**Background**

A rental firm lends robots to schools and clubs for programming courses. It needs a small programmable humanoid robot kit, driven by servos, that walks, looks about, listens, speaks and picks up teaching blocks. Units are dropped, knocked over and stalled by beginners. Between hires, the firm's own workshop strips and repairs them with hand tools.

**Goals**

- 22 driven axes, including a head that turns and nods a camera, and a gripper on each arm.
- Walk on level floors and stand on either foot.
- Hold a 50 g block in each hand with the arm stretched out.
- Run for one hour at a mean draw of 33 W.
- Survive toppling from standing on to a classroom floor.
- Let staff disconnect the battery and change the memory card by hand, and exchange the battery with one screwdriver.

**Constraints**

- Standing with arms down, it fits a case bay 450 mm high, 200 mm wide and 200 mm deep.
- Mass is at most 2.8 kg, so that a pupil can carry it.
- The courses run on a Raspberry Pi 4 Model B: board 85 × 56 mm, M2.5 holes on 58 × 49 mm. Its USB and network sockets must be usable from outside.
- It charges from the firm's 15 V, 2 A adapters with 5.5 × 2.1 mm plugs.
- Use is indoors and dry.
- Units travel by courier, so any lithium pack needs a UN 38.3 test report.
- Volume is 300 robots a year. The firm will pay about €1,500 each, spare parts must stay available singly, and the first batch can't carry heavy tooling.

The maker is a small robotics company with an assembly room and electronics bench. Local suppliers offer moulding, casting, machining, sheet metal, printing, extrusion, springs, painting and plating.

The designer's answer:

## Loads from a classroom

I design to 2.3 kg, which is 22.6 N. Four cases rule: standing on one foot, a long stride, an arm stretched out with its block, and a joint stalled by a beginner. Toppling can't be worked out in a line, so soles, neck, shoulders and hands get heavier sheet, and the whole robot gets a test.

## Fitting 22 axes into the case

**1. Axes.** Each leg has six: hip yaw, roll and pitch, knee, ankle pitch and roll. Each arm has four: shoulder pitch and roll, elbow, gripper. The head pans and tilts. There is no waist and no wrist.

**2. A servo in every joint.** Motors in the trunk with belts or cords would lighten the limbs, but their drives would have to cross up to five joints in series. A bus servo is both motor and bone, and the workshop can replace it alone.

**3. Crossed axes at hip and ankle.** Roll and pitch meet in one point. Stacking them would add at least a servo's 20 mm width at each place, and would complicate the leg's geometry for pupils. Standing height is 25.5 + 59 + 78 to the hip, 180 to the tilt axis and 49 to the crest: 391.5 mm.

**4. Two servo shapes, both 2.9 N m at stall and 300°/s.**
- The legs use a case 20 mm wide. The yaw servos stand 58 mm apart and leave 38 mm for the battery. The arm type, 24 mm wide, would leave 34 mm, and the pack needs 37.4 mm.
- Arms and head use a case only 26 mm deep between its mounting faces. Two of them lie across the shoulders with the pan servo's 24 mm body between them. Leg servos, 38 mm deep, would leave 9 mm there.

## What each joint must hold

I take 1.0 N m as lasting torque, to be confirmed by a heat test.

- **Head:** pan carries no weight when upright. Tilt: 0.12 kg at 50 mm is 0.06 N m.
- **Shoulder pitch and roll:** arm and block, 0.31 kg, all taken at the grip 167 mm out, is 0.51 N m.
- **Elbow:** 0.16 kg at 91 mm is 0.14 N m.
- **Gripper:** 1.0 N m at 42 mm gives 24 N. A 50 g block needs about 1 N.
- **Hip yaw:** no weight when upright.
- **Hip roll on one foot:** trunk 1.4 kg at 29 mm plus the other leg, 0.5 kg at 58 mm, is 0.68 N m.
- **Hip pitch, leg held level:** 0.32 kg at 137 mm is 0.43 N m.
- **Knee, thigh leaning 49°:** 22.6 N × 59 mm is 1.33 N m. This is about half of stall and over the lasting torque. A lasting gait keeps the thigh within about 34°.
- **Ankle pitch, weight on the toe edge:** 22.6 N × 65 mm is 1.47 N m, for moments only.
- **Ankle roll, weight on the outer edge:** 22.6 N × 52 mm is 1.18 N m, also for moments only.

## A frame that can be repaired singly

**5. Bent sheet.** Die castings would need a die for each of some twenty shapes, which 300 robots at €1,500 can't carry. Printed nylon needs no die, but is roughly forty times less stiff than aluminium at the same section. So the brackets are 5052-H32, laser-cut, bent, tumbled and anodised. Most are 1.5 mm. Soles, shoulder and neck forks, forearms and jaws are 2 mm, as they take falls or a stalled servo. At the thigh's 15.5 mm neck, stall on the driven cheek alone gives 2,900 N mm / 60 mm³ = 48 MPa, against a yield near 195 MPa.

**6. Hip yaw on its own bearings.** Hanging the leg on the servo's shaft would put the robot's weight and tilt into the servo. Instead a 6061 hub runs in a milled housing on two 6702 bearings, 5.5 mm apart at their centres. One-foot standing loads each with 0.68 N m / 5.5 mm = 124 N, and a stalled roll or pitch servo's torque alone with 527 N. The bearings are rated at 580 N static. A foot held sideways exceeds that: the bearings lie 45 mm above the roll axis, so each gets 2.9 N m × 207/162 / 5.5 mm, about 670 N. Both servos stalled at once would give 746 N even without that lever, so the controller must prevent that. A torque limit for each servo, or a wider bearing spacing, has to be worked out before release. A 30 N wave washer holds up the 5 N swinging leg and absorbs tolerances. The hub slides on the servo's spline, which carries torque only.

**7. Roll pivots without shims.** The roll disc holds the fork behind. In front, a brass sleeve slides in an MR106 bearing, so the fork's width as bent doesn't matter.

**8. Soles.** Each is 132 × 76 mm, offset outward. Its inner edge lies 5 mm from the robot's middle, so a small sway brings the weight over one foot.

**9. Torso.** Two sides, each with half the floor, are tied by a shelf and a top plate. The yaw servos are screwed to floor and shelf and act as posts.

**10. Shells.** Chest and head are sintered PA12, painted. Moulds for five shapes would be heavy tooling at this volume.

## Power, leads and the hire desk

**11. Battery.** 33 W for an hour needs 33 Wh, and three 3,000 mAh cells in series give 11.1 V × 3 Ah = 33.3 Wh. Three 18650 cells in a row are 55 mm wide, too much for the 38 mm gap, so they form a triangle. I buy the pack finished, with protection board and test report. All servos at lasting torque draw 20.5 A, so the main fuse is 25 A. Plug and fuse are clipped outside the battery door. The chest button cuts the servo supply.

**12. Computer.** It lies in a box on the back, its sockets opening to one side. A 12 × 18 mm window on the other side is meant to let finger and thumb take the card.

**13. Leads.** Each limb has one trunk with a spliced tail to every servo. On the legs it is clipped to torso, hip, thigh, shin and ankle, with a loop from each to the next, so that plugs don't flex. Notches are open-ended, and leads are laid in with their plugs on.

**Bought:** servos and discs, bearings, wave washers, computer, camera, display, fan, speaker, microphone, button, battery, connectors, clips and fasteners.

## Making

- Sheet brackets: laser and press brake; the ankle bracket is formed over a mandrel.
- Yaw hub, pivot housing and sleeve, spacers and grip rods: turned or cut from bar, and tapped where they take screws.
- Yaw housing: milled, black anodised with its bearing seat masked.
- Shells: sintered with the show face up, smoothed and painted.
- Expansion and power boards: four-layer FR4.

## Assembly and service

1. Address and zero each servo; fit the discs, but not yet those of the shoulder pitch servos.
2. Build each leg on its torso side, from yaw servo to sole.
3. Join the sides with the shelf; add the power board and battery wires.
4. Lay in the limb leads, fit the shoulder servos and their discs, then the top plate with the pan servo.
5. Add the back box, arms and head.
6. Plug in the leads through the open front, slide in the battery and close its door.
7. Fit the chest, join the battery plug and store the zero offsets.

For a battery change, staff pull the plug, unclip inlet and fuse, and take out four door screws.

## Check against the brief

- **22 axes:** met.
- **Walking and standing on one foot:** static torques are met within the limits above; gait and the grip of anodised metal soles are to be tested. If they slip, they need rubber pads, which the model lacks.
- **50 g in each hand:** met for torque, 0.51 N m of 1.0 at the shoulder; the shoulder pitch servo's bearings are to be tested.
- **One hour at 33 W:** to be tested with a new pack, not met with a worn one; 33.3 Wh leaves no reserve for ageing. A pack that has lost 1% of its capacity misses the hour, so a larger pack, and a torso with room for it, must come before release. To lose a fifth to ageing and still last the hour, it needs 33 Wh / 0.8 = 41 Wh. Three 21700 cells of 4,000 mAh hold 44 Wh, but their triangle is at least 42 mm wide and 39 mm high, against 38 mm both between the yaw servos and between floor and shelf. Hip spacing, shelf height and battery door have to be worked out for it; the model still has the 33.3 Wh pack and a torso without that room.
- **Toppling:** to be tested; the lens stands 1.5 mm in front of the head's crest, so it must be set back or get a guard ring.
- **Battery access:** met; the plug is pulled by hand outside the door, and the four M2 door screws take one cross-head driver.
- **Card access:** to be tested with adult fingers; the card stands only 0.5 mm proud of the wall, in a window 12 mm wide, which must grow if they can't grip it.
- **Case bay:** met, 391.5 mm high, 176 mm wide over the forearm screws, under 160 mm deep with the ankle leads.
- **Mass:** 2.3 kg budget; a part-by-part estimate gives 2.47 kg. Both are under 2.8 kg, to be weighed. At 2.47 kg the knee needs 1.43 N m in the long stride, and the thigh's lasting limit falls to 32°.
- **Computer and charger:** the board fits, but the left arm's lead hangs near the USB sockets and may have to be held aside, so their use stays open until its loop is laid clear of them. Charging is met: 1.5 A at 12.6 V puts 19 W into the pack, against the adapter's 30 W.
- **UN 38.3:** report to come with the pack.
- **Repair and spares:** screws and plugs come undone with hand tools, and clinch nuts are replaced with their bracket. Single supply of servos and other bought parts isn't agreed yet, and has to be.
- **Price:** not costed; the parts list must be priced against the €1,500. Bent sheet, printed shells and one servo family in two shapes serve it.

**Trade-offs, and what they leave open**
- The servos have no brakes, so the robot sags when switched off.
- Limbs can reach one another, and the controller must keep them apart. The thighs meet when the two hip rolls add up to 15° outward, and hanging jaws pass the hip screws by 1 mm. Half a degree of play at the shoulder, 133.5 mm higher, uses that up, so this stays open: the arms' rest angle must be set further out.
- With the knee at 63°, the ankle stops at −35° instead of −45°.
- The shoulder fork hangs on one disc, so that servo's bearings take the arm's bending; their rated load is still to be asked of the supplier.
- About 390 screws make assembly slow, but nearly every piece comes off singly.

design.py (build123d, millimetres) builds the pieces and their assembly, and ends with product, the parts list, where each made piece names the folder of its shop programs. Its other words: bodies: what moves as one, the first standing still; joins: how the copies of a body hold; joints: a tree, each at 0 in the pose drawn; stops: copies that meet at the end of a range; cables: drawn only; order: each copy with the way it comes from, and how far; show: about six seconds of the product at work; yearly: how many are made in a year; spec: the ratings, loads, sizes and flows of such a product; drives: what moves each axis; tools: tool points with their payload; balances: it walks, flies, swims or balances. Part 1 of 4:

FILE: design.py
"""A desktop humanoid of 22 bus servos in bent aluminium brackets, with a camera head and two grippers."""

import functools
import math
from collections import defaultdict

from build123d import *


# Every link is drawn upright about its own joint: x to the robot's left, y to its back, z up.
# A corner of an outline is (u, v), or (u, v, radius).

# Sheet and holes
T, HEAVY_T = 1.5, 2  # the heavy sheet is for what takes a fall or a stalled servo: soles, shoulder and neck forks, forearms, jaws
K = 2 * T  # from the outer corner of a bend to where the flat begins; the inner radius is one thickness
M2, M25, M3 = 2, 2.5, 3  # tapped
M2_FREE, M25_FREE, M25_CORE = 2.4, 2.7, 2.05
CLINCH_HOLE, SMALL_CLINCH_HOLE, CLINCH_POST = 4.2, 3.6, 3.2  # self-clinching nuts M3 and M2.5, nuts M2, standoffs M2
CLINCH_GRIP = 0.08
TAPPING_PILOT = 1.7  # for ST2.2 in nylon

# Skeleton
HIP_X = 29
THIGH, SHIN, ANKLE_HEIGHT = 78, 59, 25.5
SHOULDER_Z, SHOULDER_REACH = 133.5, 24.5  # the hanging hands pass the hips' screws by 1 mm
UPPER_ARM, FOREARM = 76, 49
NECK = 24.5  # pan disc to tilt axis

# Pose and travel of the joints, degrees; pairs are (left, right) in the pose, (lowest, highest) in the travel.
# Each travel is free between the joint's own two links; in some postures other links meet first, and the controller has to stop short of them.
# The thighs' inner cheeks meet where the two hip rolls add up to 15; with the knee at 63, the ankle bracket meets the knee bracket's ears at -35.
POSE = {"hip yaw": (0, 0), "hip roll": (3, -2), "hip pitch": (49, -12), "knee": (63, 56), "ankle pitch": (14, 68), "ankle roll": (3, -2),
        "shoulder pitch": (-33, 39), "shoulder roll": (27, 14), "elbow": (28, 14), "gripper": (0, 0), "head pan": (0,), "head tilt": (-13,)}
TRAVEL = {"hip yaw": (-45, 45), "hip roll": (-10, 45), "hip pitch": (-30, 90), "knee": (0, 120), "ankle pitch": (-45, 75), "ankle roll": (-30, 30),
          "shoulder pitch": (-115, 115), "shoulder roll": (0, 160), "elbow": (-90, 90), "gripper": (0, 60), "head pan": (-90, 90), "head tilt": (-32, 98)}

# Servo discs: 25-tooth spline of 5.9 mm, four M2.5 on a 14 mm circle
DISC_D, DISC_T, DISC_NECK_D, DISC_H = 19, 3.5, 9, 5.4
DISC_PITCH_R = 7
DISC_SINK_D, DISC_SINK = 6.2, 1.7
SPLINE_D, SPLINE_ROOT_D, SPLINE_TEETH, SPLINE_TOP = 5.9, 5.4, 25, 2.5
JOURNAL_D, JOURNAL_END = 6, 14
STUB_D = 5
CENTRE_HOLE, SPARE_HOLE = 6.5, 2
CASE_THREAD = 5  # depth of the M2 holes in the cases
PLUG = (7.5, 4, 0.6)  # three-pin bus socket with its plug: wide, thick, sunk

# Leg servo: output along +z, tail toward -y
LEG_W, LEG_HEAD, LEG_TAIL, LEG_FACE, LEG_DISC = 20, 10, 30, 19, 25
LEG_BAND = (-8.5, 4.5)  # the aluminium middle section
LEG_HOLE_X, LEG_OUTPUT_ROWS, LEG_IDLER_ROWS = 7.5, (11, 19.5), (11, 25.5)  # the output face's first row lies behind thigh and shin
LEG_ROWS = sorted({*LEG_OUTPUT_ROWS, *LEG_IDLER_ROWS})  # a bracket has them all, so that it serves both legs
LEG_TIE_SCREW = (7.3, 4, 1.5, 3.2)  # from both middle planes; its sink's diameter and depth; its head
LEG_SOCKET = (-21, -14)  # y on both sides and z; a third is on the tail's end

# Arm servo: the same frame
ARM_W, ARM_HEAD, ARM_TAIL, ARM_FACE, ARM_PAD, ARM_DISC = 24, 10.5, 33, 13, 14.5, 18.5
ARM_HOLE_X, ARM_HEAD_ROW, ARM_TAIL_ROW = 9.5, 8.2, -30.5
ARM_PAD_W, ARM_PAD_END, ARM_PAD_CORNER = 17, 28, 3
ARM_SIDE_Z, ARM_SIDE_ROWS = 5, (7, -19, -26)  # tapped only in the hand type, which also tilts the head
ARM_SOCKET = (4.2, -19)  # x and y on the idler face

# Hip and ankle
FORK_Y = 20  # outer faces of the hip fork, and of the foot's rear lug
CAGE_X, CAGE_Y, CAGE_GAP, CAGE_LOW = LEG_FACE + T, 13.5, 4.7, 8
ROLL_SERVO_Y = FORK_Y + LEG_DISC
BRACKET_BACK = ROLL_SERVO_Y + LEG_FACE + T
PIVOT_T, PIVOT_HOLE = 4.5, 8
PIVOT_SPIGOT, SPIGOT_H = PIVOT_HOLE - 0.1, 1.2  # centres the housing in the fork
BEARING_BORE, BEARING_D, BEARING_W, BEARING_RELIEF = 6, 10, 3, (8, 0.3)  # MR106; the relief keeps the seat's floor off its inner ring
BEARING_SEAT = BEARING_D - 0.01  # N7
SLEEVE_D, SLEEVE_BORE, SLEEVE_LENGTH = BEARING_BORE - 0.03, 3.2, FORK_Y - T - CAGE_Y  # slides in the bearing, and so takes up the fork's width as bent
HIP_FORK_W, HIP_FORK_TOP = 38, 37.5
HIP_SPACERS, SPACER_D, ROD_THREAD, ROD_HOLE = [(33, -13), (26.5, -21)], 5, 6, 7.5
LIMB_X = LEG_DISC + T

# Hip yaw: under the torso's floor the hub runs in a housing on two ball bearings, which take the robot's weight and the leg's tilt
YAW_BOSS_D, YAW_FLANGE_W, YAW_FLANGE_T, YAW_TAIL_T, YAW_CORNER = 25, 26, 4.5, 3, 2
YAW_FRONT, YAW_FRONT_SCREWS, YAW_ROWS = -15, [(-9, -12.5), (9, -12.5)], LEG_OUTPUT_ROWS[1:]  # two screws through the floor from above, two into the servo from below
YAW_BEARING = (15, 21, 4)  # 6702: bore, outside, width
YAW_JOURNAL, YAW_SEAT = YAW_BEARING[0] + 0.01, YAW_BEARING[1] + 0.02  # k5 and H7: the outer rings slide
YAW_GAP, YAW_LIP, YAW_LIP_D, YAW_COVER_D = 0.5, 1, 17, 17.8  # housing to fork; the lip, its hole, and the floor's hole, which clears the inner ring
WAVE_WASHER, WAVE_ROOM, WAVE_SQUEEZE = (17.4, 20.6, 0.25), 1, 0.2  # 2 high when free: 30 N, and 22 to 38 N over the stack's scatter
HUB_COLLAR_D, HUB_SCREW_R, HUB_PLAY = 16.6, 5, 0.2  # the collar stands between the inner rings; the play is to the shoulder of the servo's shaft

# Sole
SOLE_IN, SOLE_OUT, SOLE_TOE, SOLE_HEEL = -24, 52, -65, 67
LIP_H, LIP_R = 9, 4
END_LIP, OUTER_LIP, INNER_LIP = (-15, 40), (-47, 57), (-50, 57)
LIP_DIP, LIP_DIP_H = 13, 4.5  # half length and height of the dip in the inner lip that lets the shin roll past
LUG_W, LUG_WINDOW_END = 24, 56

# Thigh and shin
SHIELD_Y, SHIELD_BENDS = 17, (-64, -43)
SHIELD_SCREWS = [(x, z) for x in (-9.5, 9.5) for z in (-49.5, -59)]
KNEE_EAR = (14.5, 20)  # its lower corner, behind and above the knee axis; it stands proud of the lead clip
SHIN_WEB_Y, SHIN_WEB = 14.5, (-26.5, -11)

# Arms
ARM_FORK_Y = ARM_DISC + HEAVY_T
SHOULDER_FORK_W = 22
JOINER_W, JOINER_SCREW = 24, 6.5
FOREARM_X, FOREARM_PLATE, TIP_ANGLE, TIP_LENGTH = ARM_W / 2 + HEAVY_T, (-63, -14.5), 19, 23
JAW_X, JAW_BENDS, JAW_END = 14.5, (-34.5, -7.5), -43
GRIP_ROD, GRIP_ROD_D = (-9.5, -91), 6

# Torso, from the hip axis
TORSO_X, TORSO_FRONT, TORSO_BACK = 44, -17, 40
TORSO_FLOOR, TORSO_STEP, TORSO_TOP, TOWER_BACK = 49.5, 89.3, 151.5, 22.5
YAW_SERVO_Z = TORSO_FLOOR + T + LEG_FACE
YAW_H, HUB_H = TORSO_FLOOR - HIP_FORK_TOP - YAW_GAP, YAW_SERVO_Z - LEG_DISC + DISC_H - HUB_PLAY - HIP_FORK_TOP
HUB_COLLAR = (YAW_GAP + YAW_LIP + WAVE_ROOM + YAW_BEARING[2], TORSO_FLOOR - HIP_FORK_TOP - YAW_BEARING[2])  # its two faces, from the fork
SHELF_Z = YAW_SERVO_Z + LEG_FACE  # the yaw servos stand between floor and shelf, and are screwed to both
SHOULDER_SERVO_X = TORSO_X - T - ARM_FACE
PAN_SERVO_Z, PAN_TONGUE = TORSO_TOP - T - ARM_FACE, 13
VENT, VENT_R, VENT_HUB_R = (10.5, 71), 12.5, 4
CHEST_SCREWS, SHELF_SCREW, TOP_SCREW = [(-14, 64), (-14, 96)], (8.5, 96), (-13.7, 145.5)
BOX_SCREWS = [(18, 107.5), (18, 145.5)]  # the upper one is reached with the arm raised forward
DOOR_Y, DOOR_X, DOOR_SCREWS = 42.5, 41.5, [(36, 55.5), (36, 84)]  # the battery door's outer face, half width and screws
DECK_BACK = DOOR_Y - T - K  # where the door's tabs leave floor and shelf
LEAD_NOTCH, GROMMET_WALL = (8, 7), 0.7  # wide and deep; open at one end, so that a lead is laid in with its plugs on
ARM_LEAD, LEG_LEAD = (-1.5, 93), (25, DECK_BACK - LEAD_NOTCH[1])  # the notches' closed ends, in the side, and in shelf and floor
SHELF_NOTCH, SHELF_NOTCH_AT = (16, 8), (-10.5, -3)  # under the power board, open to the right, for the battery's wires
DOOR_NOTCH, DOOR_NOTCH_Z = (44, 14), 74  # passes the pack's wires and the power board's
NECK_GAP = (13, 18.5, 32.5)  # half width, front and back of the way for the head's leads; it passes their plugs

# Battery: three 18650 cells in a triangle, with their protection board on its left slope
CELL_D, CELL_LENGTH, CELL_PITCH = 18.4, 65, 18.5
PACK_END, PACK_WRAP, PACK_BOARD = 1.5, 0.2, (18, 2, 2)  # strips and insulator at each end; the board: wide, proud of the cells, shifted up the slope
PACK_FLAT = CELL_PITCH / 2 + CELL_PITCH / math.sqrt(12)  # from its middle line to a side, inside the wrap
PACK_LENGTH = CELL_LENGTH + 2 * PACK_END + 2 * PACK_WRAP
LINER_W, LINER_T, STOP_W, STOP_TOP = 30, 1, 36, 76  # foam on the floor and up the battery's stop, which rises past the pack's middle
CUSHION = (12, 50, 3)  # foam between the shelf and the top cell
PAD, PAD_Z, PAD_SQUEEZED = (28, 14, 3), 63, 2  # foam between door and battery
BATTERY_FRONT, BATTERY_LOW = DOOR_Y - T - PAD_SQUEEZED - PACK_LENGTH, TORSO_FLOOR + T + LINER_T
STOP_Y = BATTERY_FRONT - LINER_T - T
XT60, XT60_PITCH, XT60_X, XT60_Z, CLIP_WALL = (16, 15.6, 8.1), 7.2, 7, 59, 0.8  # each half with its solder cups: long, wide, thick
FUSE_HOLDER, FUSE_CAP, FUSE_X, FUSE_WIRE_Z = (18, 18, 9), 6, -22, 3.5  # along its wire, high, thick; its place; the wire over its underside
BATTERY_WIRE = 3.4  # 2.5 mm2 in silicone
SADDLE, SADDLE_AT, SADDLE_FLOOR = (10, 7, 5.5), (-15, 34.5), 1.5  # under the shelf; a tie holds the power board's two wires to it
TIE, TIE_HEAD = (2.5, 1), (5, 4.7, 3.6)
LEAD_CLIP = (12, 6.4, 2.2)  # long, and its channel's width and height; it grips a lead of 2.3

# Back cover
BOX_X, BOX_FRONT, BOX_BACK, BOX_LOW, BOX_TOP = TORSO_X + T, 13.5, 58.5, 89.5, 152

# Raspberry Pi 4 B and HAT, from the board's corner: 85 x 56, M2.5 holes on 58 x 49, 40 pins at 2.54
PI_SIZE, HAT_LENGTH, PCB_T = (85, 56), 65, 1.6
PI_HOLES = [(x, y) for x in (3.5, 61.5) for y in (3.5, 52.5)]
PI_HEADER, PIN_PITCH = (32.5, 52.5), 2.54
PI_PORTS = [(9, 13.2, 16, 17), (27, 13.2, 16, 17), (45.75, 16, 13.5, 21)]  # middle, wide, high, long
PI_STANDOFF, HAT_STANDOFF = 16, 11
PI_CORNER = (-43.5, BOX_BACK - T - PI_STANDOFF - PCB_T, 94)
PROCESSOR, CAMERA_SOCKET = (29.3, 32.5), (46.5, 11.5)
CARD, CARD_OUT, CARD_WINDOW = (15, 11, 1), 2.5, (12, 18)  # microSD; finger and thumb reach it through the window
FAN_SIZE, FAN_T, FAN_PITCH, FAN_OPENING = 25, 7, 20, 22  # on the HAT, blowing through it on to the processor's heat sink
CAMERA_SLOT = (2, 21)  # wide and deep, from the HAT's lower edge
BACK_VENT = (-16, 123)
DISPLAY_AT, DISPLAY_HOLES, DISPLAY_GAP = (21, 122), (23, 33), 2.5
DISPLAY_KEYS = [(x, -12) for x in (-7, 0, 7)]
JACK_AT = (-25, 100)
HAT_SOCKETS = {"link": (38, 4), "fan": (33, 15.5), "display": (61, 14), "speaker": (53, 9), "microphone": (53, 16.5)}

# Power board, lying on the shelf; x and y are the torso's, and its tall parts keep out of the shoulder servos' way
POWER_X, POWER_Y, POWER_GAP = 30.5, (-33, 13.5), 3.5
POWER_POSTS = [(s * x, y) for x, y in ((8, -28.5), (27, 10)) for s in (-1, 1)]
POWER_SOCKETS = {"left leg": (20.2, -25.8), "right leg": (-20.2, -25.8), "left arm": (26.8, -25.8), "right arm": (-26.8, -25.8),  # at the open front, plugged from above
                 "head pan": (13.6, -26.4), "head tilt": (-13.6, -26.4), "link": (8.8, -15), "charge": (-13.6, -16), "button": (0, -12.5), "battery": (SADDLE_AT[0], SHELF_NOTCH_AT[1])}
BATTERY_WIRE_PITCH = 7.2

# Chest: corners of the left half of each faceted body
SHELL_WALL, SHELL_PLAY = 1.8, 0.15
BREAST_TOP, BREAST_LOW = (28, -44, 133.1), (31.5, -39, 63.5)
CHEST = [(TORSO_X, y, z) for y in (TORSO_FRONT, -21) for z in (TORSO_FLOOR, TORSO_TOP)] + [(42, -24, 149.1), (42, -24, TORSO_FLOOR), BREAST_TOP, BREAST_LOW, (35, -34, TORSO_FLOOR)]
COLLAR = [(14.5, -49, 133.5), (11.5, -37, TORSO_TOP), (30, -23, TORSO_TOP), (14.5, -30, 133.5)]
SCOOP = [(21, -28.5, 45), (24, -29.5, 62.5), (31, -29.2, 77), (43, -25.7, 72), (43, -23, 45), (30.8, -42, 84), (22.5, -41, 65), (19, -41, 45), (50, -50, 83), (50, -50, 45)]
THROAT = [(5, -45, 131), (11.5, -39.7, 147.5), (8.5, -50.5, 125), (14.5, -51, 131.5), (11.5, -51, 147.5)]
BIB = [(x, y + d, z) for x, y, z in THROAT[:2] for d in (0, 1.6)]
STRAP = [(19.5, -50.5, 131.5), (4, -50.5, 131.5), (28, -24.5, TORSO_TOP), (42.5, -24.5, TORSO_TOP), (42.5, -23.8, 150.5), (28.7, -44.5, 133), (40.4, -28, 145.5), (4, -40, 131.5), (28, -23, 148)]
STRAP_SEAT = [(20.5, 140.2), (28, TORSO_TOP), (31, TORSO_TOP)]  # x and z; the collar is cut back so far, so that the strap butts against it and laps no thin edge over it
WING = [(28.7, -44.7, 133), (38.6, -30.6, 127), (40.4, -28, 145.5), (36, -37, 142), (27, -43.5, 133), (37, -29.5, 127), (38.8, -26.9, 145.5)]
BREAST_LEAN = math.atan2(BREAST_LOW[1] - BREAST_TOP[1], BREAST_TOP[2] - BREAST_LOW[2])
BREAST = Plane((0, *BREAST_TOP[1:]), (1, 0, 0), (0, -math.cos(BREAST_LEAN), -math.sin(BREAST_LEAN)))  # the chest's front; y runs up it
PANEL_H, PANEL_RIM = 6.5, 0.8  # its flat bevels end on a rim of the printer's least wall
# The panel's bodies, on BREAST
PECTORAL = [(19.5, -1, PANEL_H), (19.5, -18, PANEL_H), (15.5, -21, PANEL_H), (20, -21, 0), (20, 0, -1), (20, -15, -1), *((28, y, z) for y in (0, -15) for z in (0, PANEL_RIM))]
STERNUM = [(15.5, -10, PANEL_H), (15.5, -21, PANEL_H), (11.5, -43.5, PANEL_H), (10.5, -59, 2.5), (17, -60, PANEL_RIM), (20, -21, 0), (20, -10, 0), (17, -60, -1), (20, -10, -1)]
BUTTON_AT, GRILLE_AT, SPEAKER_AT = -23.5, -50, -47  # along BREAST
GRILLE_PITCH, GRILLE_D = (4.5, 3.7), 1.6
PANEL_SCREWS = [(x * s, y) for x, y in ((17.5, -9), (12, -34)) for s in (-1, 1)]
MIC_AT, MIC_SLOT, MIC_PITCH = (0, -6), (1, 1.6), 2
BUTTON_HOLE, NUT_ROOM, SPEAKER_D, SPEAKER_OPENING = 16.2, 22.5, 28, 22  # the nut's room and the opening leave a web of 1.25 between them

# Head, from the tilt axis: corners of the left half of each faceted body
HEAD_X, EAR_X, HEAD_BACK, HEAD_SEAM = 22.5, 26.5, 16, 12
SKULL = [(HEAD_SEAM, -37.5, 17), (HEAD_SEAM, -37.5, 27), (HEAD_SEAM, -17.5, 43), (HEAD_SEAM, HEAD_BACK, 43), (HEAD_X, -29.5, 14), (HEAD_X, -29.5, 22), (HEAD_X, -14.5, 34), (HEAD_X, HEAD_BACK, 34),
         (HEAD_X, HEAD_BACK, 11), (HEAD_X, -23.5, 11), (HEAD_SEAM, -31.5, 15)]
TEMPLE = [(HEAD_X, y, z) for y in (-23.5, HEAD_BACK) for z in (-8.5, 20)]
CREST = [(7.2, -41.5, 27), (7.2, -32.5, 41), (7.2, -15.5, 47.5), (7.2, HEAD_BACK, 47.5), (8.5, -40, 21), (10, -37, 17), (HEAD_SEAM, -37.5, 17), (HEAD_SEAM, -38, 27), (HEAD_SEAM, -30, 37), (HEAD_SEAM, -17.5, 43.5),
         (HEAD_SEAM, HEAD_BACK, 43.5), (HEAD_SEAM, HEAD_BACK, 17)]
RIDGE = [(4, -28, 44), (4, -14.5, 49), (4, HEAD_BACK, 49), (5.5, -31.5, 41), (5.5, -15.5, 46.5), (5.5, HEAD_BACK, 46.5)]
RIDGE_NOTCHES, RIDGE_NOTCH = (3, 8, 13), (1.5, 48)  # places along the ridge; width and floor
FACE = [(12.5, -32.5, 20), (12.5, -32.5, -8.5), (21.5, -24.5, 20), (21.5, -24.5, -8.5), (21.5, -10, 20), (21.5, -10, -8.5)]
CHEEK = [(10, -33.3, -8.5), (13, -33.3, 3), (HEAD_X, -25, 6), (HEAD_X, -27, -8.5), (8.5, -29.5, -13), (20.5, -24, -13), (HEAD_X, -5, -8.5), (20.5, -5, -13), (HEAD_X, -5, 6)]
FACE_OUTLINE = [(9, -8.5), (12.5, 3), (30, 8), (30, 10.5), (HEAD_SEAM, 16)]
# Under the brow, mask and shell butt square to the wall, so that neither runs out to a feather edge
BROW_JOINT = [(x, v, z + up) for x, y, z in ((HEAD_SEAM, -35.6, 15.5), (HEAD_X - SHELL_WALL, -28.7, 12.9)) for up in (0, 2.6) for v in (y + up / 2, -23.5)]
EAR_FOOT = [(-12.5, 30.5), (12, 34), (HEAD_BACK, 23), (HEAD_BACK, 5), (-19, -12), (-21.5, -7), (-13, 8.5), (-20.5, 18.5)]
EAR_TOP = [(-10.5, 28), (13, 31), (HEAD_BACK, 22), (HEAD_BACK, 5), (-16, -10), (-18, -6), (-9.5, 9), (-17.5, 18.5)]
EAR_SLOTS = [(-17.3, 16.5), (-15.3, 13.8), (-13.3, 11.2), (-12.8, 5.7), (-15, 1.7), (-17, -2)]
NAPE = [(-26.5, -13), (-18.5, -11), (-16, -5), (HEAD_BACK, 13.5)]  # the shells' lower edge
LENS_Z, LENS_D, LENS_FRONT = 3, 14, -43
CAMERA_SIZE, CAMERA_PITCH, CAMERA_GAP = 25, 21, 4.5
MASK_SCREW = (16.8, 12)
NECK_FORK_W, NECK_FORK_HEEL, NECK_FORK_X = 22, 15, ARM_DISC + HEAVY_T

# Lead clips, one at least on each link that a trunk passes: link, place, the normal of its face, the way in which the lead runs; the left side's
CLIPS = {"hip yaw": ("torso", (LEG_LEAD[0], LEG_TAIL, 62), (0, 1, 0), (0, 0, -1)),
         "hip roll": ("hip", (0, 46, LEG_TAIL), (0, 0, 1), (0, -1, 0)),
         "hip pitch": ("hip", (-2, -4, -LEG_TAIL), (0, 0, -1), (1, 0, 0)),
         "knee": ("thigh", (0, LEG_W / 2, -53), (0, 1, 0), (-1, 0, 0)),
         "shin": ("shin", (0, T - SHIN_WEB_Y, -19), (0, 1, 0), (1, 0, 0)),
         "ankle roll": ("ankle", (0, ROLL_SERVO_Y - LEG_FACE, -LEG_SOCKET[0]), (0, -1, 0), (-1, 0, 0)),
         "upper arm": ("upper arm", (0, ARM_FACE + T, -UPPER_ARM / 2), (0, 1, 0), (0, 0, -1)),
         "neck": ("torso", (-3, 40, BOX_TOP), (0, 0, 1), (0, 1, 0)),
         "head": ("head", (-2, 2, -ARM_HEAD), (0, 0, -1), (0, -1, 0))}


# ---------------------------------------------------------------- features

def polygon(corners):
    """A face through the corners, each rounded by its radius if it has one."""
    marks, edges = [], []
    for before, corner, after in zip([corners[-1], *corners], corners, [*corners[1:], corners[0]]):
        at = Vector(*corner[:2])
        back, on = (Vector(*before[:2]) - at).normalized(), (Vector(*after[:2]) - at).normalized()
        radius, half = (corner[2] if len(corner) > 2 else 0), math.radians(back.get_angle(on)) / 2
        reach = radius / math.tan(half)
        marks.append((at + back * reach, at + (back + on).normalized() * (radius / math.sin(half) - radius) if radius else None, at + on * reach))
    for (start, middle, end), following in zip(marks, [*marks[1:], marks[0]]):
        if middle is not None:
            edges.append(Edge.make_three_point_arc(start, middle, end))
        if (following[0] - end).length > 1e-6:
            edges.append(Edge.make_line(end, following[0]))
    face = Face(Wire(edges))
    return face if face.normal_at().Z > 0 else -face


def soft(corners, radius=0.5):
    return [(*c, radius)[:3] for c in corners]


def flipped(corners):
    return [(-c[0], *c[1:]) for c in reversed(corners)]


def both(half):
    """A symmetric outline from its half."""
    return half + flipped(half)


def rect(u0, u1, v0, v1, radius=0):
    return [(u0, v0, radius), (u1, v0, radius), (u1, v1, radius), (u0, v1, radius)]


def lead_notch(grow=0, size=LEAD_NOTCH):
    """From its closed end at the origin along +v."""
    half = size[0] / 2 + grow
    return [(-half, -grow, 1 + grow), (half, -grow, 1 + grow), (half, size[1]), (-half, size[1])]


def ring(d, at=(0, 0), turn=0, r=DISC_PITCH_R):
    """Four holes on the discs' screw circle, or on another."""
    return [(at[0] + r * math.cos(a), at[1] + r * math.sin(a), d) for a in (math.radians(turn + 90 * k) for k in range(4))]


def disc_holes(at=(0, 0), spare=False, turn=0):
    return [(*at, CENTRE_HOLE), *ring(M25_FREE, at, turn), *(ring(SPARE_HOLE, at, turn + 45) if spare else [])]


def cross(u, v, wide, high, bar):
    """Four triangular windows that leave an X of bars."""
    du, dv = bar / 2 * math.hypot(wide, high) / high, bar / 2 * math.hypot(wide, high) / wide
    return [soft([(u + s * du, v), (u + s * wide / 2, v - high / 2 + dv), (u + s * wide / 2, v + high / 2 - dv)]) for s in (-1, 1)] + \
           [soft([(u, v + s * dv), (u - wide / 2 + du, v + s * high / 2), (u + wide / 2 - du, v + s * high / 2)]) for s in (-1, 1)]


def shape(outline, windows=(), holes=(), eyes=()):
    """A sketch: the outline with its round eyes, less windows and holes; eyes and holes are (u, v, diameter)."""
    with BuildSketch() as sketch:
        add(polygon(outline))
        for u, v, d in eyes:
            with Locations((u, v)):
                Circle(d / 2)
        for window in windows:
            add(polygon(window) if isinstance(window, list) else window, mode=Mode.SUBTRACT)
        for u, v, d in holes:
            with Locations((u, v)):
                Circle(d / 2, mode=Mode.SUBTRACT)
    return sketch.sketch


PLANES = {"x": (Plane.YZ, Vector(1, 0, 0)), "y": (Plane.XZ, Vector(0, 1, 0)), "z": (Plane.XY, Vector(0, 0, 1))}


def prism(axis, start, end, sketch, mode=Mode.ADD):
    """Extrudes a sketch along an axis; its (u, v) are the two other axes in their order."""
    plane, way = PLANES[axis]
    extrude(sketch.moved(Pos(way * min(start, end)) * plane.location), abs(end - start), dir=way, mode=mode)


def wall(axis, outer, sketch, inward=None, t=T):
    """A flat of sheet with its outer face at that coordinate."""
    prism(axis, outer, outer + t * (inward or -math.copysign(1, outer)), sketch)


def bend(axis, span, corner, outward, angle=90, t=T):
    """A bend along an axis round the outer corner (u, v), which points outward by those signs."""
    centre = Vector(corner[0] - 2 * t * outward[0], corner[1] - 2 * t * outward[1])
    arc = lambda r: [centre + Vector(outward[0] * math.cos(math.radians(a)), outward[1] * math.sin(math.radians(a))) * r for a in (0, angle / 2, angle)]
    inner, outer = arc(t), arc(2 * t)
    prism(axis, *span, Face(Wire([Edge.make_three_point_arc(*inner), Edge.make_line(inner[2], outer[2]), Edge.make_three_point_arc(*outer[::-1]), Edge.make_line(outer[0], inner[0])])))


def post(axis, start, end, at, d, mode=Mode.ADD):
    prism(axis, start, end, Face(Wire.make_circle(d / 2, Plane((*at, 0)))), mode)


def bore(axis, start, end, at, d):
    post(axis, start, end, at, d, Mode.SUBTRACT)


def block(x0, x1, y0, y1, z0, z1, radius=0, mode=Mode.ADD):
    prism("z", z0, z1, polygon(rect(x0, x1, y0, y1, radius)), mode)


def faceted(corners, inset=0, symmetric=True):
    """The convex body over the corners and their mirror images, with every facet moved in by inset."""
    with BuildPart() as hull:
        ConvexPolyhedron(corners + flipped(corners) * symmetric)
    if not inset:
        return hull.part.solid()
    body = Solid.make_box(400, 400, 400, Plane((-200, -200, -200)))
    for face in hull.faces():
        body = body.split(Plane(face.center() - face.normal_at() * inset, z_dir=face.normal_at()), Keep.BOTTOM)
    return body


# ---------------------------------------------------------------- legs

def sole(side):
    """The two lugs are lanced out of the sole and bent up."""
    t, k, half = HEAVY_T, 2 * HEAVY_T, LUG_W / 2
    low, lip, front = -ANKLE_HEIGHT, LIP_H - ANKLE_HEIGHT, T - FORK_Y - t
    inner, outer, toe, heel = SOLE_IN + k, SOLE_OUT - k, SOLE_TOE + k, SOLE_HEEL - k
    floor = [(END_LIP[0], toe), (END_LIP[1], toe), (outer, OUTER_LIP[0]), (outer, OUTER_LIP[1]), (END_LIP[1], heel), (END_LIP[0], heel), (inner, INNER_LIP[1]), (inner, INNER_LIP[0])]
    lug_window = lambda root, s: both([(half, root), (half, root - 2 * s, t / 2), (half + t, root - 2 * s, t / 2), (half + t, s * LUG_WINDOW_END, half + t)])
    windows = [soft([(22, -54), (35, -54), (43, -41), (22, -15)], 1.5), soft([(23, 5), (43, -22), (43, 26)], 1.5), soft([(23, 19), (43, 39), (43, 48), (35, 55), (23, 55)], 1.5)]
    lip_shape = lambda span, dip=(): shape([(span[0], low + k), (span[1], low + k), (span[1], lip, LIP_R), *dip, (span[0], lip, LIP_R)])
    dip = both([(LIP_DIP + 8, lip, LIP_R), (LIP_DIP, low + LIP_DIP_H, LIP_R)])
    lug = both([(half, low + k), (half, half, half)])
    with BuildPart() as part:
        wall("z", low, shape(floor, [lug_window(front + k, -1), lug_window(FORK_Y - k, 1), *windows]), t=t)
        for s, y in ((-1, SOLE_TOE), (1, SOLE_HEEL)):
            bend("x", END_LIP, (y, low), (s, -1), t=t)
            wall("y", y, lip_shape(END_LIP), t=t)
        for s, x, span, notch in ((-1, SOLE_IN, INNER_LIP, dip), (1, SOLE_OUT, OUTER_LIP, ())):
            bend("y", span, (x, low), (s, -1), t=t)
            wall("x", x, lip_shape(span, notch), t=t)
        front_holes = [(0, 0, PIVOT_HOLE), *ring(M2_FREE, turn=45), *ring(M25_FREE)]  # the four open ones pass the key to the rear lug
        for s, y, holes in ((-1, front, front_holes), (1, FORK_Y, disc_holes())):
            bend("x", (-half, half), (y, low), (s, -1), t=t)
            wall("y", y, shape(lug, holes=holes), t=t)
        if side < 0:
            mirror(about=Plane.YZ, mode=Mode.REPLACE)
    return part.part


def make_left_sole():
    return sole(1)


def make_right_sole():
    return sole(-1)


def make_servo_cage():
    """Front half of a hip or ankle: holds the pitch servo and carries the roll pivot."""
    edge = CAGE_X - K
    with BuildPart() as part:
        wall("y", -CAGE_Y, shape(both([(edge, LEG_TAIL), (edge, CAGE_LOW - 2, 1), (6, -8, 6)]), cross(0, 17.5, 29, 17, 3.5), [(0, 0, CLINCH_HOLE)]))
        for s in (-1, 1):
            bend("z", (CAGE_LOW, LEG_TAIL), (s * CAGE_X, -CAGE_Y), (s, -1))
            wall("x", s * CAGE_X, shape([(K - CAGE_Y, CAGE_LOW), (-CAGE_GAP, CAGE_LOW, 1.5), (-CAGE_GAP, LEG_TAIL, 1.5), (K - CAGE_Y, LEG_TAIL)],
                                        holes=[(-LEG_HOLE_X, z, M2_FREE) for z in LEG_ROWS]))
    return part.part


def make_ankle_bracket():
    """Rear half of an ankle: a U from the pitch servo's sides round the back of the roll servo."""
    back, edge, low = BRACKET_BACK - K, CAGE_X - K, 5.5
    outline = [(CAGE_GAP, LEG_TAIL, 1.5), (back, LEG_TAIL), (back, low), (37, low, 2), (24, 19, 1), (15.5, 19, 1), (14.5, CAGE_LOW, 1.5), (CAGE_GAP, CAGE_LOW, 1.5)]
    windows = [*cross(50.5, 17.5, 16.5, 17.5, 3.2), soft([(24.5, 26), (36, 26), (30.3, 20)]), soft([(32, 17.5), (39, 25.5), (39, 10)])]
    with BuildPart() as part:
        wall("y", BRACKET_BACK, shape(rect(-edge, edge, low, LEG_TAIL), holes=[(s * LEG_HOLE_X, z, M2_FREE) for s in (-1, 1) for z in LEG_IDLER_ROWS]))
        for s in (-1, 1):
            bend("z", (low, LEG_TAIL), (s * CAGE_X, BRACKET_BACK), (s, 1))
            wall("x", s * CAGE_X, shape(outline, windows, [(LEG_HOLE_X, z, M2_FREE) for z in LEG_ROWS]))
    return part.part


def make_hip_bracket():
    """Rear half of a hip: a U from the pitch servo's sides round the back of the roll servo."""
    back, edge, low, top = BRACKET_BACK - K, CAGE_X - K, -2, 29
    outline = [(CAGE_GAP, -CAGE_LOW, 1.5), (12, -CAGE_LOW, 1.5), (13, -19, 1), (20, -20, 1), (29, -8, 10), (42, top, 5), (back, top), (back, low), (50, low, 1), (27, -LEG_TAIL, 3), (CAGE_GAP, -LEG_TAIL, 1.5)]
    window = soft([(46.5, 18.5), (49.5, 22.5), (58.5, 22.5), (58.5, 13.5), (52, 6), (46.5, 7)], 1)
    with BuildPart() as part:
        wall("y", BRACKET_BACK, shape(rect(-edge, edge, low, top), [rect(-5, 5, -10, 5, 4.9)], [(s * LEG_HOLE_X, z, M2_FREE) for s in (-1, 1) for z in LEG_IDLER_ROWS]))
        for s in (-1, 1):
            bend("z", (low, top), (s * CAGE_X, BRACKET_BACK), (s, 1))
            wall("x", s * CAGE_X, shape(outline, [window], [(*at, M25_FREE) for at in HIP_SPACERS] + [(LEG_HOLE_X, -z, M2_FREE) for z in LEG_ROWS]))
    return part.part


def make_shin():
    front, edge = K - SHIN_WEB_Y, LIMB_X - K
    outline = [(front, 10, 2), (5.5, 12.5, 3), (10.5, 4, 3), (10, -6, 5), (5, -16, 8), (5, -41, 8), (11.5, -58, 4), (8, -70, 3), (-9, -70, 3), (front, -45, 20)]
    windows = [soft([(-6.5, -11.5), (1.5, -12.5), (-1.5, -20), (-6.5, -24)]), soft([(-6.5, -33), (-1.5, -29), (-1.5, -39), (0, -46), (-6.5, -46)])]
    flash = [(-19.5, -17.8), (-8, -17.8), (-6, -19.3), (8, -19.3), (7.5, -20.7), (-6.5, -20.7), (-8.5, -19.2), (-20, -19.2)]
    ticks = [[(x, -20.7), (x + 1.4, -20.7), (x + 2.4, -18.3), (x + 1, -18.3)] for x in (11, 14, 17)]
    with BuildPart() as part:
        wall("y", -SHIN_WEB_Y, shape(rect(-edge, edge, *SHIN_WEB), [flash, *ticks]))
        for s in (-1, 1):
            bend("z", SHIN_WEB, (s * LIMB_X, -SHIN_WEB_Y), (s, -1))
            wall("x", s * LIMB_X, shape(outline, windows, disc_holes(spare=True) + disc_holes((0, -SHIN), spare=True)))
    return part.part


def make_thigh():
    front, edge, (low, high) = K - SHIELD_Y, LIMB_X - K, SHIELD_BENDS
    outline = [(-16.5, 10.5, 2), (10, 22, 3), (16, 10, 3), (15.5, -4, 5), (5, -21, 8), (3.5, -32, 4), (8, -41, 3), (8, -61, 2), (3, low, 2), (front, low), (front, high), (-12, high), (-12, -24, 5), (-16.5, -13, 5)]
    windows = [soft([(-5.5, -13.5), (1.5, -13.5), (-0.5, -26), (-5.5, -30)]), soft([(-7, -41), (-1.5, -37), (2.5, -45), (2.5, -51), (-7, -52.5)])]
    shield = both([(13, -34, 2), (edge, -40, 1), (edge, low), (18.5, low, 1), (12, -83, 3)])
    crown, vent = soft(both([(3, -38.5), (8, -42.5), (4.5, -47)])), soft([(3.5, -65), (10.5, -68), (9, -75), (6, -78.5), (3.5, -75)])
    with BuildPart() as part:
        wall("y", -SHIELD_Y, shape(shield, [crown, vent, flipped(vent)], [(*at, M25_FREE) for at in SHIELD_SCREWS]))
        for s in (-1, 1):
            bend("z", SHIELD_BENDS, (s * LIMB_X, -SHIELD_Y), (s, -1))
            wall("x", s * LIMB_X, shape(outline, windows, disc_holes(spare=True)))
    return part.part


def make_knee_bracket():
    """Holds the knee servo behind the thigh's shield; its two ears keep the ankle off the lead and its clip. Drawn about the knee axis."""
    y, edge, span = SHIELD_Y - T, CAGE_X - K, (14, 33.5)
    outline = [(K - y, span[1]), (-8, span[1], 2), (-4, LEG_TAIL, 2), (KNEE_EAR[0], LEG_TAIL, 2), (*KNEE_EAR, 2), (10.5, CAGE_LOW, 2), (K - y, CAGE_LOW, 2)]
    with BuildPart() as part:
        wall("y", -y, shape(rect(-edge, edge, *span), holes=[(x, z + THIGH, CLINCH_HOLE) for x, z in SHIELD_SCREWS]))
        for s in (-1, 1):
            bend("z", span, (s * CAGE_X, -y), (s, -1))
            wall("x", s * CAGE_X, shape(outline, holes=[(u * LEG_HOLE_X, z, M2_FREE) for u in (-1, 1) for z in LEG_ROWS]))
    return part.part


def make_hip_fork():
    half, top = HIP_FORK_W / 2, HIP_FORK_TOP
    leg = both([(half, top - K), (half, 9, 6), (8.5, -12, 9)])
    arch = shape(both([(11, 8), (11, 18, 1), (6, 21, 1)]), holes=[(0, -4, 32)])
    windows = [both([(10, 25.7, 0.5), (12, 28, 0.5), (10, 30.3, 0.5)]), arch]
    with BuildPart() as part:
        wall("z", top, shape(rect(-half, half, K - FORK_Y, FORK_Y - K), holes=ring(M25_FREE, r=HUB_SCREW_R)))
        for s, holes in ((-1, [(0, 0, PIVOT_HOLE), *ring(M2_FREE)]), (1, disc_holes())):
            bend("x", (-half, half), (s * FORK_Y, top), (s, 1))
            wall("y", s * FORK_Y, shape(leg, windows, holes))
    return part.part


# ---------------------------------------------------------------- arms and neck

def make_shoulder_fork():
    t, k = HEAVY_T, 2 * HEAVY_T
    half, root = SHOULDER_FORK_W / 2, k - SHOULDER_REACH
    window = shape(rect(root + k, -8, -6, 6, 0.5), holes=[(0, 0, 22)])  # two thicknesses off the bend
    with BuildPart() as part:
        wall("x", -SHOULDER_REACH, shape(rect(k - ARM_FORK_Y, ARM_FORK_Y - k, -half, half), holes=disc_holes()), t=t)
        for s in (-1, 1):
            bend("z", (-half, half), (-SHOULDER_REACH, s * ARM_FORK_Y), (-1, s), t=t)
            wall("y", s * ARM_FORK_Y, shape([(root, -half), (half, -half, half), (half, half, half), (root, half)], [window], disc_holes()), t=t)
    return part.part


def make_arm_joiner():
    """Two of these, back to back, join the upper arm's servos by their tails."""
    half, y, row, p = JOINER_W / 2, ARM_FACE + T, UPPER_ARM / 2 + ARM_TAIL_ROW, JOINER_SCREW
    with BuildPart() as part:
        wall("z", 0, shape(rect(-half, half, K - y, y - K), holes=[(p, p, CLINCH_HOLE), (-p, -p, CLINCH_HOLE), (p, -p, M25_FREE), (-p, p, M25_FREE)]), inward=1)
        for s in (-1, 1):
            bend("x", (-half, half), (s * y, 0), (s, -1))
            wall("y", s * y, shape(both([(half, K), (half, row + 2.7, 2.5), (7.3, row + 2.7, 2), (6, row + 0.3, 0.5)]), holes=[(u * ARM_HOLE_X, row, M2_FREE) for u in (-1, 1)]))
    return part.part


def make_forearm():
    """Frame and fixed jaw in one; x points away from the body."""
    t, k = HEAVY_T, 2 * HEAVY_T
    (low, high), root, edge = FOREARM_PLATE, FOREARM_X - k, ARM_FORK_Y - k
    outline = [(root, high), (root, 10.5, 10), (-10.5, 10.5, 10), (-11, -20, 3), (5, -38), (1, -59), (-3, -81, 2), (-9, -86.5, 2), (-JAW_X, -86.5, 1), (-JAW_X, -98, 1), (5.5, -85.5, 2), (root, -68, 2)]
    slit = soft([(11.5, -28), (11.5, -54), (7.5, -41)], 0.3)
    lean = math.radians(TIP_ANGLE)
    tip = Plane((root + k * math.cos(lean), 0, low - k * math.sin(lean)), (0, 1, 0), (math.cos(lean), 0, -math.sin(lean)))
    with BuildPart() as part:
        wall("x", FOREARM_X, shape(rect(-edge, edge, low, high), [slit, flipped(slit)], [(s * ARM_SIDE_Z, -FOREARM - row, M2_FREE) for s in (-1, 1) for row in ARM_SIDE_ROWS[::2]]), t=t)
        bend("y", (-edge, edge), (FOREARM_X, low - k), (1, -1), TIP_ANGLE, t)
        extrude(shape(both([(edge, 0), (edge, -1), (ARM_DISC - 0.4, -3, 1), (ARM_DISC - 0.4, -TIP_LENGTH, 1)]), cross(0, -TIP_LENGTH / 2, 27, 14, 3)).moved(tip.location), t, dir=-tip.z_dir)
        for s in (-1, 1):
            bend("z", (low + t, high), (FOREARM_X, s * ARM_FORK_Y), (1, s), t=t)
            wall("y", s * ARM_FORK_Y, shape(outline, [soft([(-3.7, -11.6), (5.5, -11.6), (root - k, -30.5), (4, -29), (-4, -17.6)])],  # two thicknesses off the bend
                                            [*disc_holes(), (0, -FOREARM, DISC_D + 0.8), (*GRIP_ROD, M25_FREE)]), t=t)
    return part.part


def make_jaw():
    t, k = HEAVY_T, 2 * HEAVY_T
    (low, high), root, edge = JAW_BENDS, k - JAW_X, ARM_FORK_Y - k
    with BuildPart() as part:
        wall("x", -JAW_X, shape(both([(edge, high), (edge, low - 2, 0.5), (edge - 2.5, low - 2, 0.5), (edge - 2.5, JAW_END, 1.5)]), cross(0, -22.5, 24, 24, 4)), t=t)
        for s in (-1, 1):
            bend("z", JAW_BENDS, (-JAW_X, s * ARM_FORK_Y), (-1, s), t=t)
            wall("y", s * ARM_FORK_Y, shape([(root, low), (-6.5, low, 1), (-4.5, -12, 6), (0, -9), (-9, 2), (root, -4, 2)], holes=disc_holes(), eyes=[(0, 0, DISC_D)]), t=t)
    return part.part


def make_neck_fork():
    """Drawn about the tilt axis."""
    t, k = HEAVY_T, 2 * HEAVY_T
    half, root, span = NECK_FORK_W / 2, k - NECK, (-NECK_FORK_W / 2, NECK_FORK_HEEL)
    outline = [(-half, root), (NECK_FORK_HEEL, root), (half, root + 2, 2), (half, half, half), (-half, half, half), (-half, -6, 4), (-3, -13.5, 1), (-half, -18.5, 1)]
    with BuildPart() as part:
        wall("z", -NECK, shape(rect(k - NECK_FORK_X, NECK_FORK_X - k, *span), holes=disc_holes()), t=t)
        for s in (-1, 1):
            bend("y", span, (s * NECK_FORK_X, -NECK), (s, -1), t=t)
            wall("x", s * NECK_FORK_X, shape(outline, holes=disc_holes()), t=t)
    return part.part


CAMERA_SCREWS = [(u * CAMERA_PITCH / 2, LENS_Z + v * CAMERA_PITCH / 2) for u in (-1, 1) for v in (-1, 1)]


def make_head_plate():
    """Lies on the tilt servo's side and carries camera and mask."""
    x, z = MASK_SCREW
    outline = both([(14, -11, 2), (14, z - 5, 1), (x + 2.7, z - 3, 2), (x + 2.7, z + 3, 2), (9, 22, 2), (9, ARM_TAIL - 2, 2)])
    with BuildPart() as part:
        wall("y", -ARM_W / 2 - T, shape(outline, holes=[*((s * ARM_SIDE_Z, -ARM_SIDE_ROWS[k], M2_FREE) for s in (-1, 1) for k in (0, 2)), *((*at, CLINCH_POST) for at in CAMERA_SCREWS), (-x, z, M2_FREE), (x, z, M2_FREE)]))
    return part.part


# ---------------------------------------------------------------- torso

def servo_pad(play=0):
    """The raised middle of an arm servo's face, about its axis."""
    half, end = ARM_PAD_W / 2 + play, ARM_PAD_END + play
    return shape(both([(half, 0), (half, ARM_PAD_CORNER - end), (half - ARM_PAD_CORNER, -end)]), eyes=[(0, 0, DISC_D + 2 * play)])


ARM_HOLES = [(s * ARM_HOLE_X, y) for s in (-1, 1) for y in (ARM_HEAD_ROW, ARM_TAIL_ROW)]
DOOR_TAB = (32.5, TORSO_X - T - K)
YAW_TAIL_SCREWS = [(s * LEG_HOLE_X, y) for s in (-1, 1) for y in YAW_ROWS]

def swirl(k):
    """One of the three blades of a side vent."""
    at = lambda r, a: Vector(*VENT) + Vector(r, 0).rotate(Axis.Z, a + 120 * k)
    outer = [at(VENT_R, a) for a in (25, 72, 119)]
    inner = [at(VENT_HUB_R, a) for a in (170, 140, 110)]
    return Face(Wire([Edge.make_three_point_arc(*outer), Edge.make_three_point_arc(outer[2], at(8.3, 137), inner[0]), Edge.make_three_point_arc(*inner), Edge.make_three_point_arc(inner[2], at(8, 50), outer[0])]))


def torso_side(side):
    """A side of the torso with its half of the floor."""
    edge, seam, tongue, door, back = TORSO_X - K, 0.15, STOP_W / 2, DOOR_Y - T, TORSO_BACK - T
    low, top, (a, b), inner = TORSO_FLOOR, TORSO_TOP - 1, DOOR_TAB, LEG_LEAD[0] - LEAD_NOTCH[0] / 2
    floor = [(seam, STOP_Y + K), (tongue, STOP_Y + K), (tongue, TORSO_FRONT), (edge, TORSO_FRONT), (edge, DECK_BACK), (inner, DECK_BACK), (inner, door, 1), (seam, door)]
    yaw_holes = [(HIP_X, 0, YAW_COVER_D), *((HIP_X + x, y, M2_FREE) for x, y in YAW_FRONT_SCREWS + YAW_TAIL_SCREWS)]
    slit = [(back - 0.5, TORSO_STEP, 0.5), (back - 0.5, 79, 0.5), (back - 2, 79, 0.5), (back - 2, TORSO_STEP, 0.5)]
    reveal = [(14, top, 0.3), (14, top - 1.2, 0.3), (-12, top - 1.2, 0.3), (-12, top, 0.3)]
    outline = [(TORSO_FRONT, low + K), (TORSO_BACK, low + K), (TORSO_BACK, TORSO_STEP, 1), *slit, (TOWER_BACK, TORSO_STEP, 1), (TOWER_BACK, top, 1), *reveal, (TORSO_FRONT, top, 1)]
    (y, z), half, pad_end = ARM_LEAD, LEAD_NOTCH[0] / 2, SHOULDER_Z - ARM_PAD_END
    throat = [(y - half, z + LEAD_NOTCH[1]), (y + half, z + LEAD_NOTCH[1]), (-y + half, pad_end), (y - half, pad_end)]
    windows = [servo_pad(0.3).moved(Pos(0, SHOULDER_Z)), polygon(lead_notch()).moved(Pos(*ARM_LEAD)), throat, *map(swirl, range(3))]
    holes = [(*at, M2_FREE) for at in (*CHEST_SCREWS, SHELF_SCREW, TOP_SCREW, *BOX_SCREWS, *((y, SHOULDER_Z + z) for y, z in ARM_HOLES))] + [(*VENT, 3)]
    with BuildPart() as part:
        wall("z", low, shape(floor, [polygon(lead_notch()).moved(Pos(*LEG_LEAD))], yaw_holes), inward=1)
        bend("y", (TORSO_FRONT, DECK_BACK), (TORSO_X, low), (1, -1))
        wall("x", TORSO_X, shape(outline, windows, holes))
        bend("x", (seam, tongue), (STOP_Y, low), (-1, -1))  # the battery's stop
        wall("y", STOP_Y, shape([(seam, low + K), (tongue, low + K), (tongue, STOP_TOP, 2), (seam, STOP_TOP)]))
        bend("x", DOOR_TAB, (door, low), (1, -1))
        wall("y", door, shape([(a, low + K), (b, low + K), (b, low + 9.5, 2), (a, low + 9.5, 2)], holes=[(*DOOR_SCREWS[0], SMALL_CLINCH_HOLE)]))
        if side < 0:
            mirror(about=Plane.YZ, mode=Mode.REPLACE)
    return part.part


def make_left_torso_side():
    return torso_side(1)


def make_right_torso_side():
    return torso_side(-1)


def make_shelf():
    """Ties the sides and the yaw servos together, keeps the battery down and carries the power board."""
    x, front, door, top = TORSO_X - T, SHELF_NOTCH_AT[1] + SHELF_NOTCH[0] / 2, DOOR_Y - T, SHELF_Z + T
    tongue = HIP_X - DISC_NECK_D / 2 - 1
    outline = both([(tongue, STOP_Y - 0.5, 3), (tongue, front, 1), (x - K, front), (x - K, DECK_BACK)])
    notches = [*(polygon(lead_notch()).moved(Pos(s * LEG_LEAD[0], LEG_LEAD[1])) for s in (-1, 1)), polygon(lead_notch(size=(SHELF_NOTCH[0], tongue))).moved(Pos(*SHELF_NOTCH_AT) * Rot(0, 0, 90))]
    holes = [(s * HIP_X + u * LEG_HOLE_X, y, M2_FREE) for s in (-1, 1) for u in (-1, 1) for y in LEG_IDLER_ROWS] + [(*at, CLINCH_POST) for at in POWER_POSTS]
    flange = [(front, SHELF_Z + K), (TOWER_BACK, SHELF_Z + K), (TOWER_BACK, 111, 2), (14, 111, 2), (14, 99.5, 1), (front, 99.5, 2)]
    with BuildPart() as part:
        wall("z", SHELF_Z, shape(outline, notches, [*holes, (*SADDLE_AT, SMALL_CLINCH_HOLE)]), inward=1)
        for s in (-1, 1):
            bend("y", (front, TOWER_BACK), (s * x, SHELF_Z), (s, -1))
            wall("x", s * x, shape(flange, holes=[(*at, SMALL_CLINCH_HOLE) for at in (SHELF_SCREW, BOX_SCREWS[0])]))
            a, b = (s * u for u in DOOR_TAB)
            bend("x", (a, b), (door, top), (1, 1))
            wall("y", door, shape([(a, top - K), (b, top - K), (b, top - 10, 2), (a, top - 10, 2)], holes=[(s * DOOR_SCREWS[1][0], DOOR_SCREWS[1][1], SMALL_CLINCH_HOLE)]))
    return part.part


def make_top_plate():
    x, top, tongue, low = TORSO_X - T, TORSO_TOP, PAN_TONGUE, TORSO_TOP - 9.5
    tabs = [((TORSO_FRONT, -9.5), [(-9.5, low + 2.7, 0.5), (-11.7, low + 1.7, 2), (-12.7, low, 1)], TOP_SCREW), ((14, TOWER_BACK), [(TOWER_BACK, low, 1)], BOX_SCREWS[1])]  # the front one clears the shoulder servo's corner
    outline = both([(tongue, -ARM_TAIL - 0.5, 3), (tongue, TORSO_FRONT), (x - K, TORSO_FRONT), (x - K, -9.5), (x - K - 1, -9.5), (x - K - 1, -8), (x - 0.2, -8, 0.5), (x - 0.2, 12.5, 0.5), (x - K - 1, 12.5),
                    (x - K - 1, 14), (x - K, 14), (x - K, TOWER_BACK), (NECK_GAP[0], TOWER_BACK, 0.3), (NECK_GAP[0], NECK_GAP[1], 0.3)])
    with BuildPart() as part:
        wall("z", top, shape(outline, [servo_pad(0.3)], [(*at, M2_FREE) for at in ARM_HOLES]))
        for s in (-1, 1):
            for (a, b), corner, screw in tabs:
                bend("y", (a, b), (s * x, top), (s, 1))
                wall("x", s * x, shape([(a, top - K), (b, top - K), *corner, (a, low, 1)], holes=[(*screw, SMALL_CLINCH_HOLE)]))
    return part.part


def make_battery_door():
    half, top = DOOR_NOTCH[0] / 2, TORSO_STEP
    outline = both([(DOOR_X, TORSO_FLOOR + 0.5, 1.5), (DOOR_X, top, 1.5), (half, top, 1), (half, DOOR_NOTCH_Z, 1)])
    with BuildPart() as part:
        wall("y", DOOR_Y, shape(outline, holes=[(s * x, z, M2_FREE) for s in (-1, 1) for x, z in DOOR_SCREWS]))
    return part.part


PI_POSTS = [(PI_CORNER[0] + x, PI_CORNER[2] + y) for x, y in PI_HOLES]
FAN_SCREWS = [(u * FAN_PITCH / 2, v * FAN_PITCH / 2) for u in (-1, 1) for v in (-1, 1)]
DISPLAY_SCREWS = [(u * DISPLAY_HOLES[0] / 2, v * DISPLAY_HOLES[1] / 2) for u in (-1, 1) for v in (-1, 1)]


def make_back_cover():
    """The computer's box."""
    edge, low, high, root = BOX_X - K, BOX_LOW + K, BOX_TOP - K, BOX_BACK - K
    (fx, fz), (dx, dz), (_, face, pi_z) = BACK_VENT, DISPLAY_AT, PI_CORNER
    grille = [rect(fx - w, fx + w, fz + z - 1.4, fz + z + 1.4, 1.4) for z, w in ((-11, 7), (-6.6, 11.5), (-2.2, 13), (2.2, 13), (6.6, 11.5), (11, 7))]
    holes = [*((*at, M25_FREE) for at in PI_POSTS), *((dx + x, dz + z, CLINCH_POST) for x, z in DISPLAY_SCREWS), *((dx + x, dz + z, 3.8) for x, z in DISPLAY_KEYS), (*JACK_AT, 8.2)]
    ports = [rect(face - h - 0.2, face + 0.2, pi_z + at - w / 2 - 0.2, pi_z + at + w / 2 + 0.2, 0.5) for at, w, h, _ in PI_PORTS]
    (across, up), y, z = CARD_WINDOW, face + PCB_T + CARD[2] / 2, pi_z + PI_SIZE[1] / 2
    card = [rect(y - across / 2, y + across / 2, z - up / 2, z + up / 2, 3), *(rect(24, 33.5, z, z + 3, 1.5) for z in range(104, 141, 6))]  # the slots let the fan's air out
    with BuildPart() as part:
        wall("y", BOX_BACK, shape(rect(-edge, edge, low, high), [*grille, rect(dx - 11.5, dx + 11.5, dz - 2, dz + 11, 1)], holes))
        for s, windows in ((1, ports), (-1, card)):
            bend("z", (low + 1, high - 1), (s * BOX_X, BOX_BACK), (s, 1))
            wall("x", s * BOX_X, shape([(root, BOX_LOW, 1), (root, BOX_TOP, 1), (BOX_FRONT, BOX_TOP, 1.5), (BOX_FRONT, BOX_LOW, 1.5)], windows, [(*at, M2_FREE) for at in BOX_SCREWS]))
        notch = [(NECK_GAP[0], TOWER_BACK + 0.3, 0.5), (NECK_GAP[0], NECK_GAP[2], 0.5)]
        for s, z, front, way in ((1, BOX_TOP, TOWER_BACK + 0.3, notch), (-1, BOX_LOW, DOOR_Y + 0.3, [])):
            bend("x", (1 - edge, edge - 1), (BOX_BACK, z), (1, s))
            wall("z", z, shape(both([(edge + 1, root, 1), (edge + 1, front, 1), *way])), inward=-s)
    return part.part


# ---------------------------------------------------------------- shells

def on_breast(corners, inset=0, symmetric=True):
    return faceted(corners, inset, symmetric).moved(BREAST.location)


def breast_post(at, d, start, end, mode=Mode.ADD):
    """A round feature square to the chest's front."""
    extrude(Face(Wire.make_circle(d / 2, Plane((*at, start)))).moved(BREAST.location), end - start, dir=BREAST.z_dir, mode=mode)


@functools.cache
def chest_body():
    with BuildPart() as body:
        add(faceted(COLLAR))
        for seat_outline in (STRAP_SEAT, flipped(STRAP_SEAT)):
            prism("y", BREAST_TOP[1], TORSO_FRONT, polygon(seat_outline), Mode.SUBTRACT)
        add(faceted(CHEST))
        (x, _, z), (_, front, low) = COLLAR[0], BREAST_TOP
        block(-x, x, front, front + SHELL_WALL, low, z)  # the panel's edge meets a square corner under the collar
        add([faceted(c, symmetric=False) for c in (SCOOP, flipped(SCOOP))] + [faceted(THROAT), faceted(BIB)], mode=Mode.SUBTRACT)
    return body.part


def make_chest_shell():
    open_back = [(x, y + 5 * (y == TORSO_FRONT), z) for x, y, z in CHEST]
    with BuildPart() as room:
        add(faceted(open_back, SHELL_WALL))  # the collar stays solid
        add([faceted(c, -SHELL_WALL, False) for c in (SCOOP, flipped(SCOOP))] + [faceted(THROAT + BIB, -SHELL_WALL)], mode=Mode.SUBTRACT)
    with BuildPart() as part:
        add(chest_body())
        add(room.part, mode=Mode.SUBTRACT)
        block(-PAN_TONGUE - 0.3, PAN_TONGUE + 0.3, -ARM_TAIL - 0.8, 0, 120, 160, 3, Mode.SUBTRACT)  # the pan servo's tail
        block(-STOP_W / 2 - 0.3, STOP_W / 2 + 0.3, STOP_Y - 0.3, 0, 40, 60, mode=Mode.SUBTRACT)
        for s in (-1, 1):
            for y, z in CHEST_SCREWS:  # lugs inside the frame's sides
                prism("x", s * 34, s * (TORSO_X - T - 0.05), polygon([(-22, z - 3), (y + 3, z - 3, 2.9), (y + 3, z + 3, 2.9), (-22, z + 3)]))
                bore("x", s * 30, s * TORSO_X, (y, z), TAPPING_PILOT)
        breast_post((0, SPEAKER_AT), SPEAKER_D + 3, -SHELL_WALL - 2, -1)  # the speaker's seat
        breast_post((0, SPEAKER_AT), SPEAKER_D + 0.3, -SHELL_WALL - 3, -SHELL_WALL, Mode.SUBTRACT)
        breast_post((0, SPEAKER_AT), SPEAKER_OPENING, -3, 1, Mode.SUBTRACT)
        breast_post((0, BUTTON_AT), NUT_ROOM, -SHELL_WALL - 3, 1, Mode.SUBTRACT)
        breast_post(MIC_AT, 2 * MIC_PITCH + MIC_SLOT[0], -3, 1, Mode.SUBTRACT)
        breast_post(MIC_AT, 6.3, -6, -SHELL_WALL, Mode.SUBTRACT)
        for at in PANEL_SCREWS:
            breast_post(at, M2_FREE, -3, 1, Mode.SUBTRACT)
    return part.part
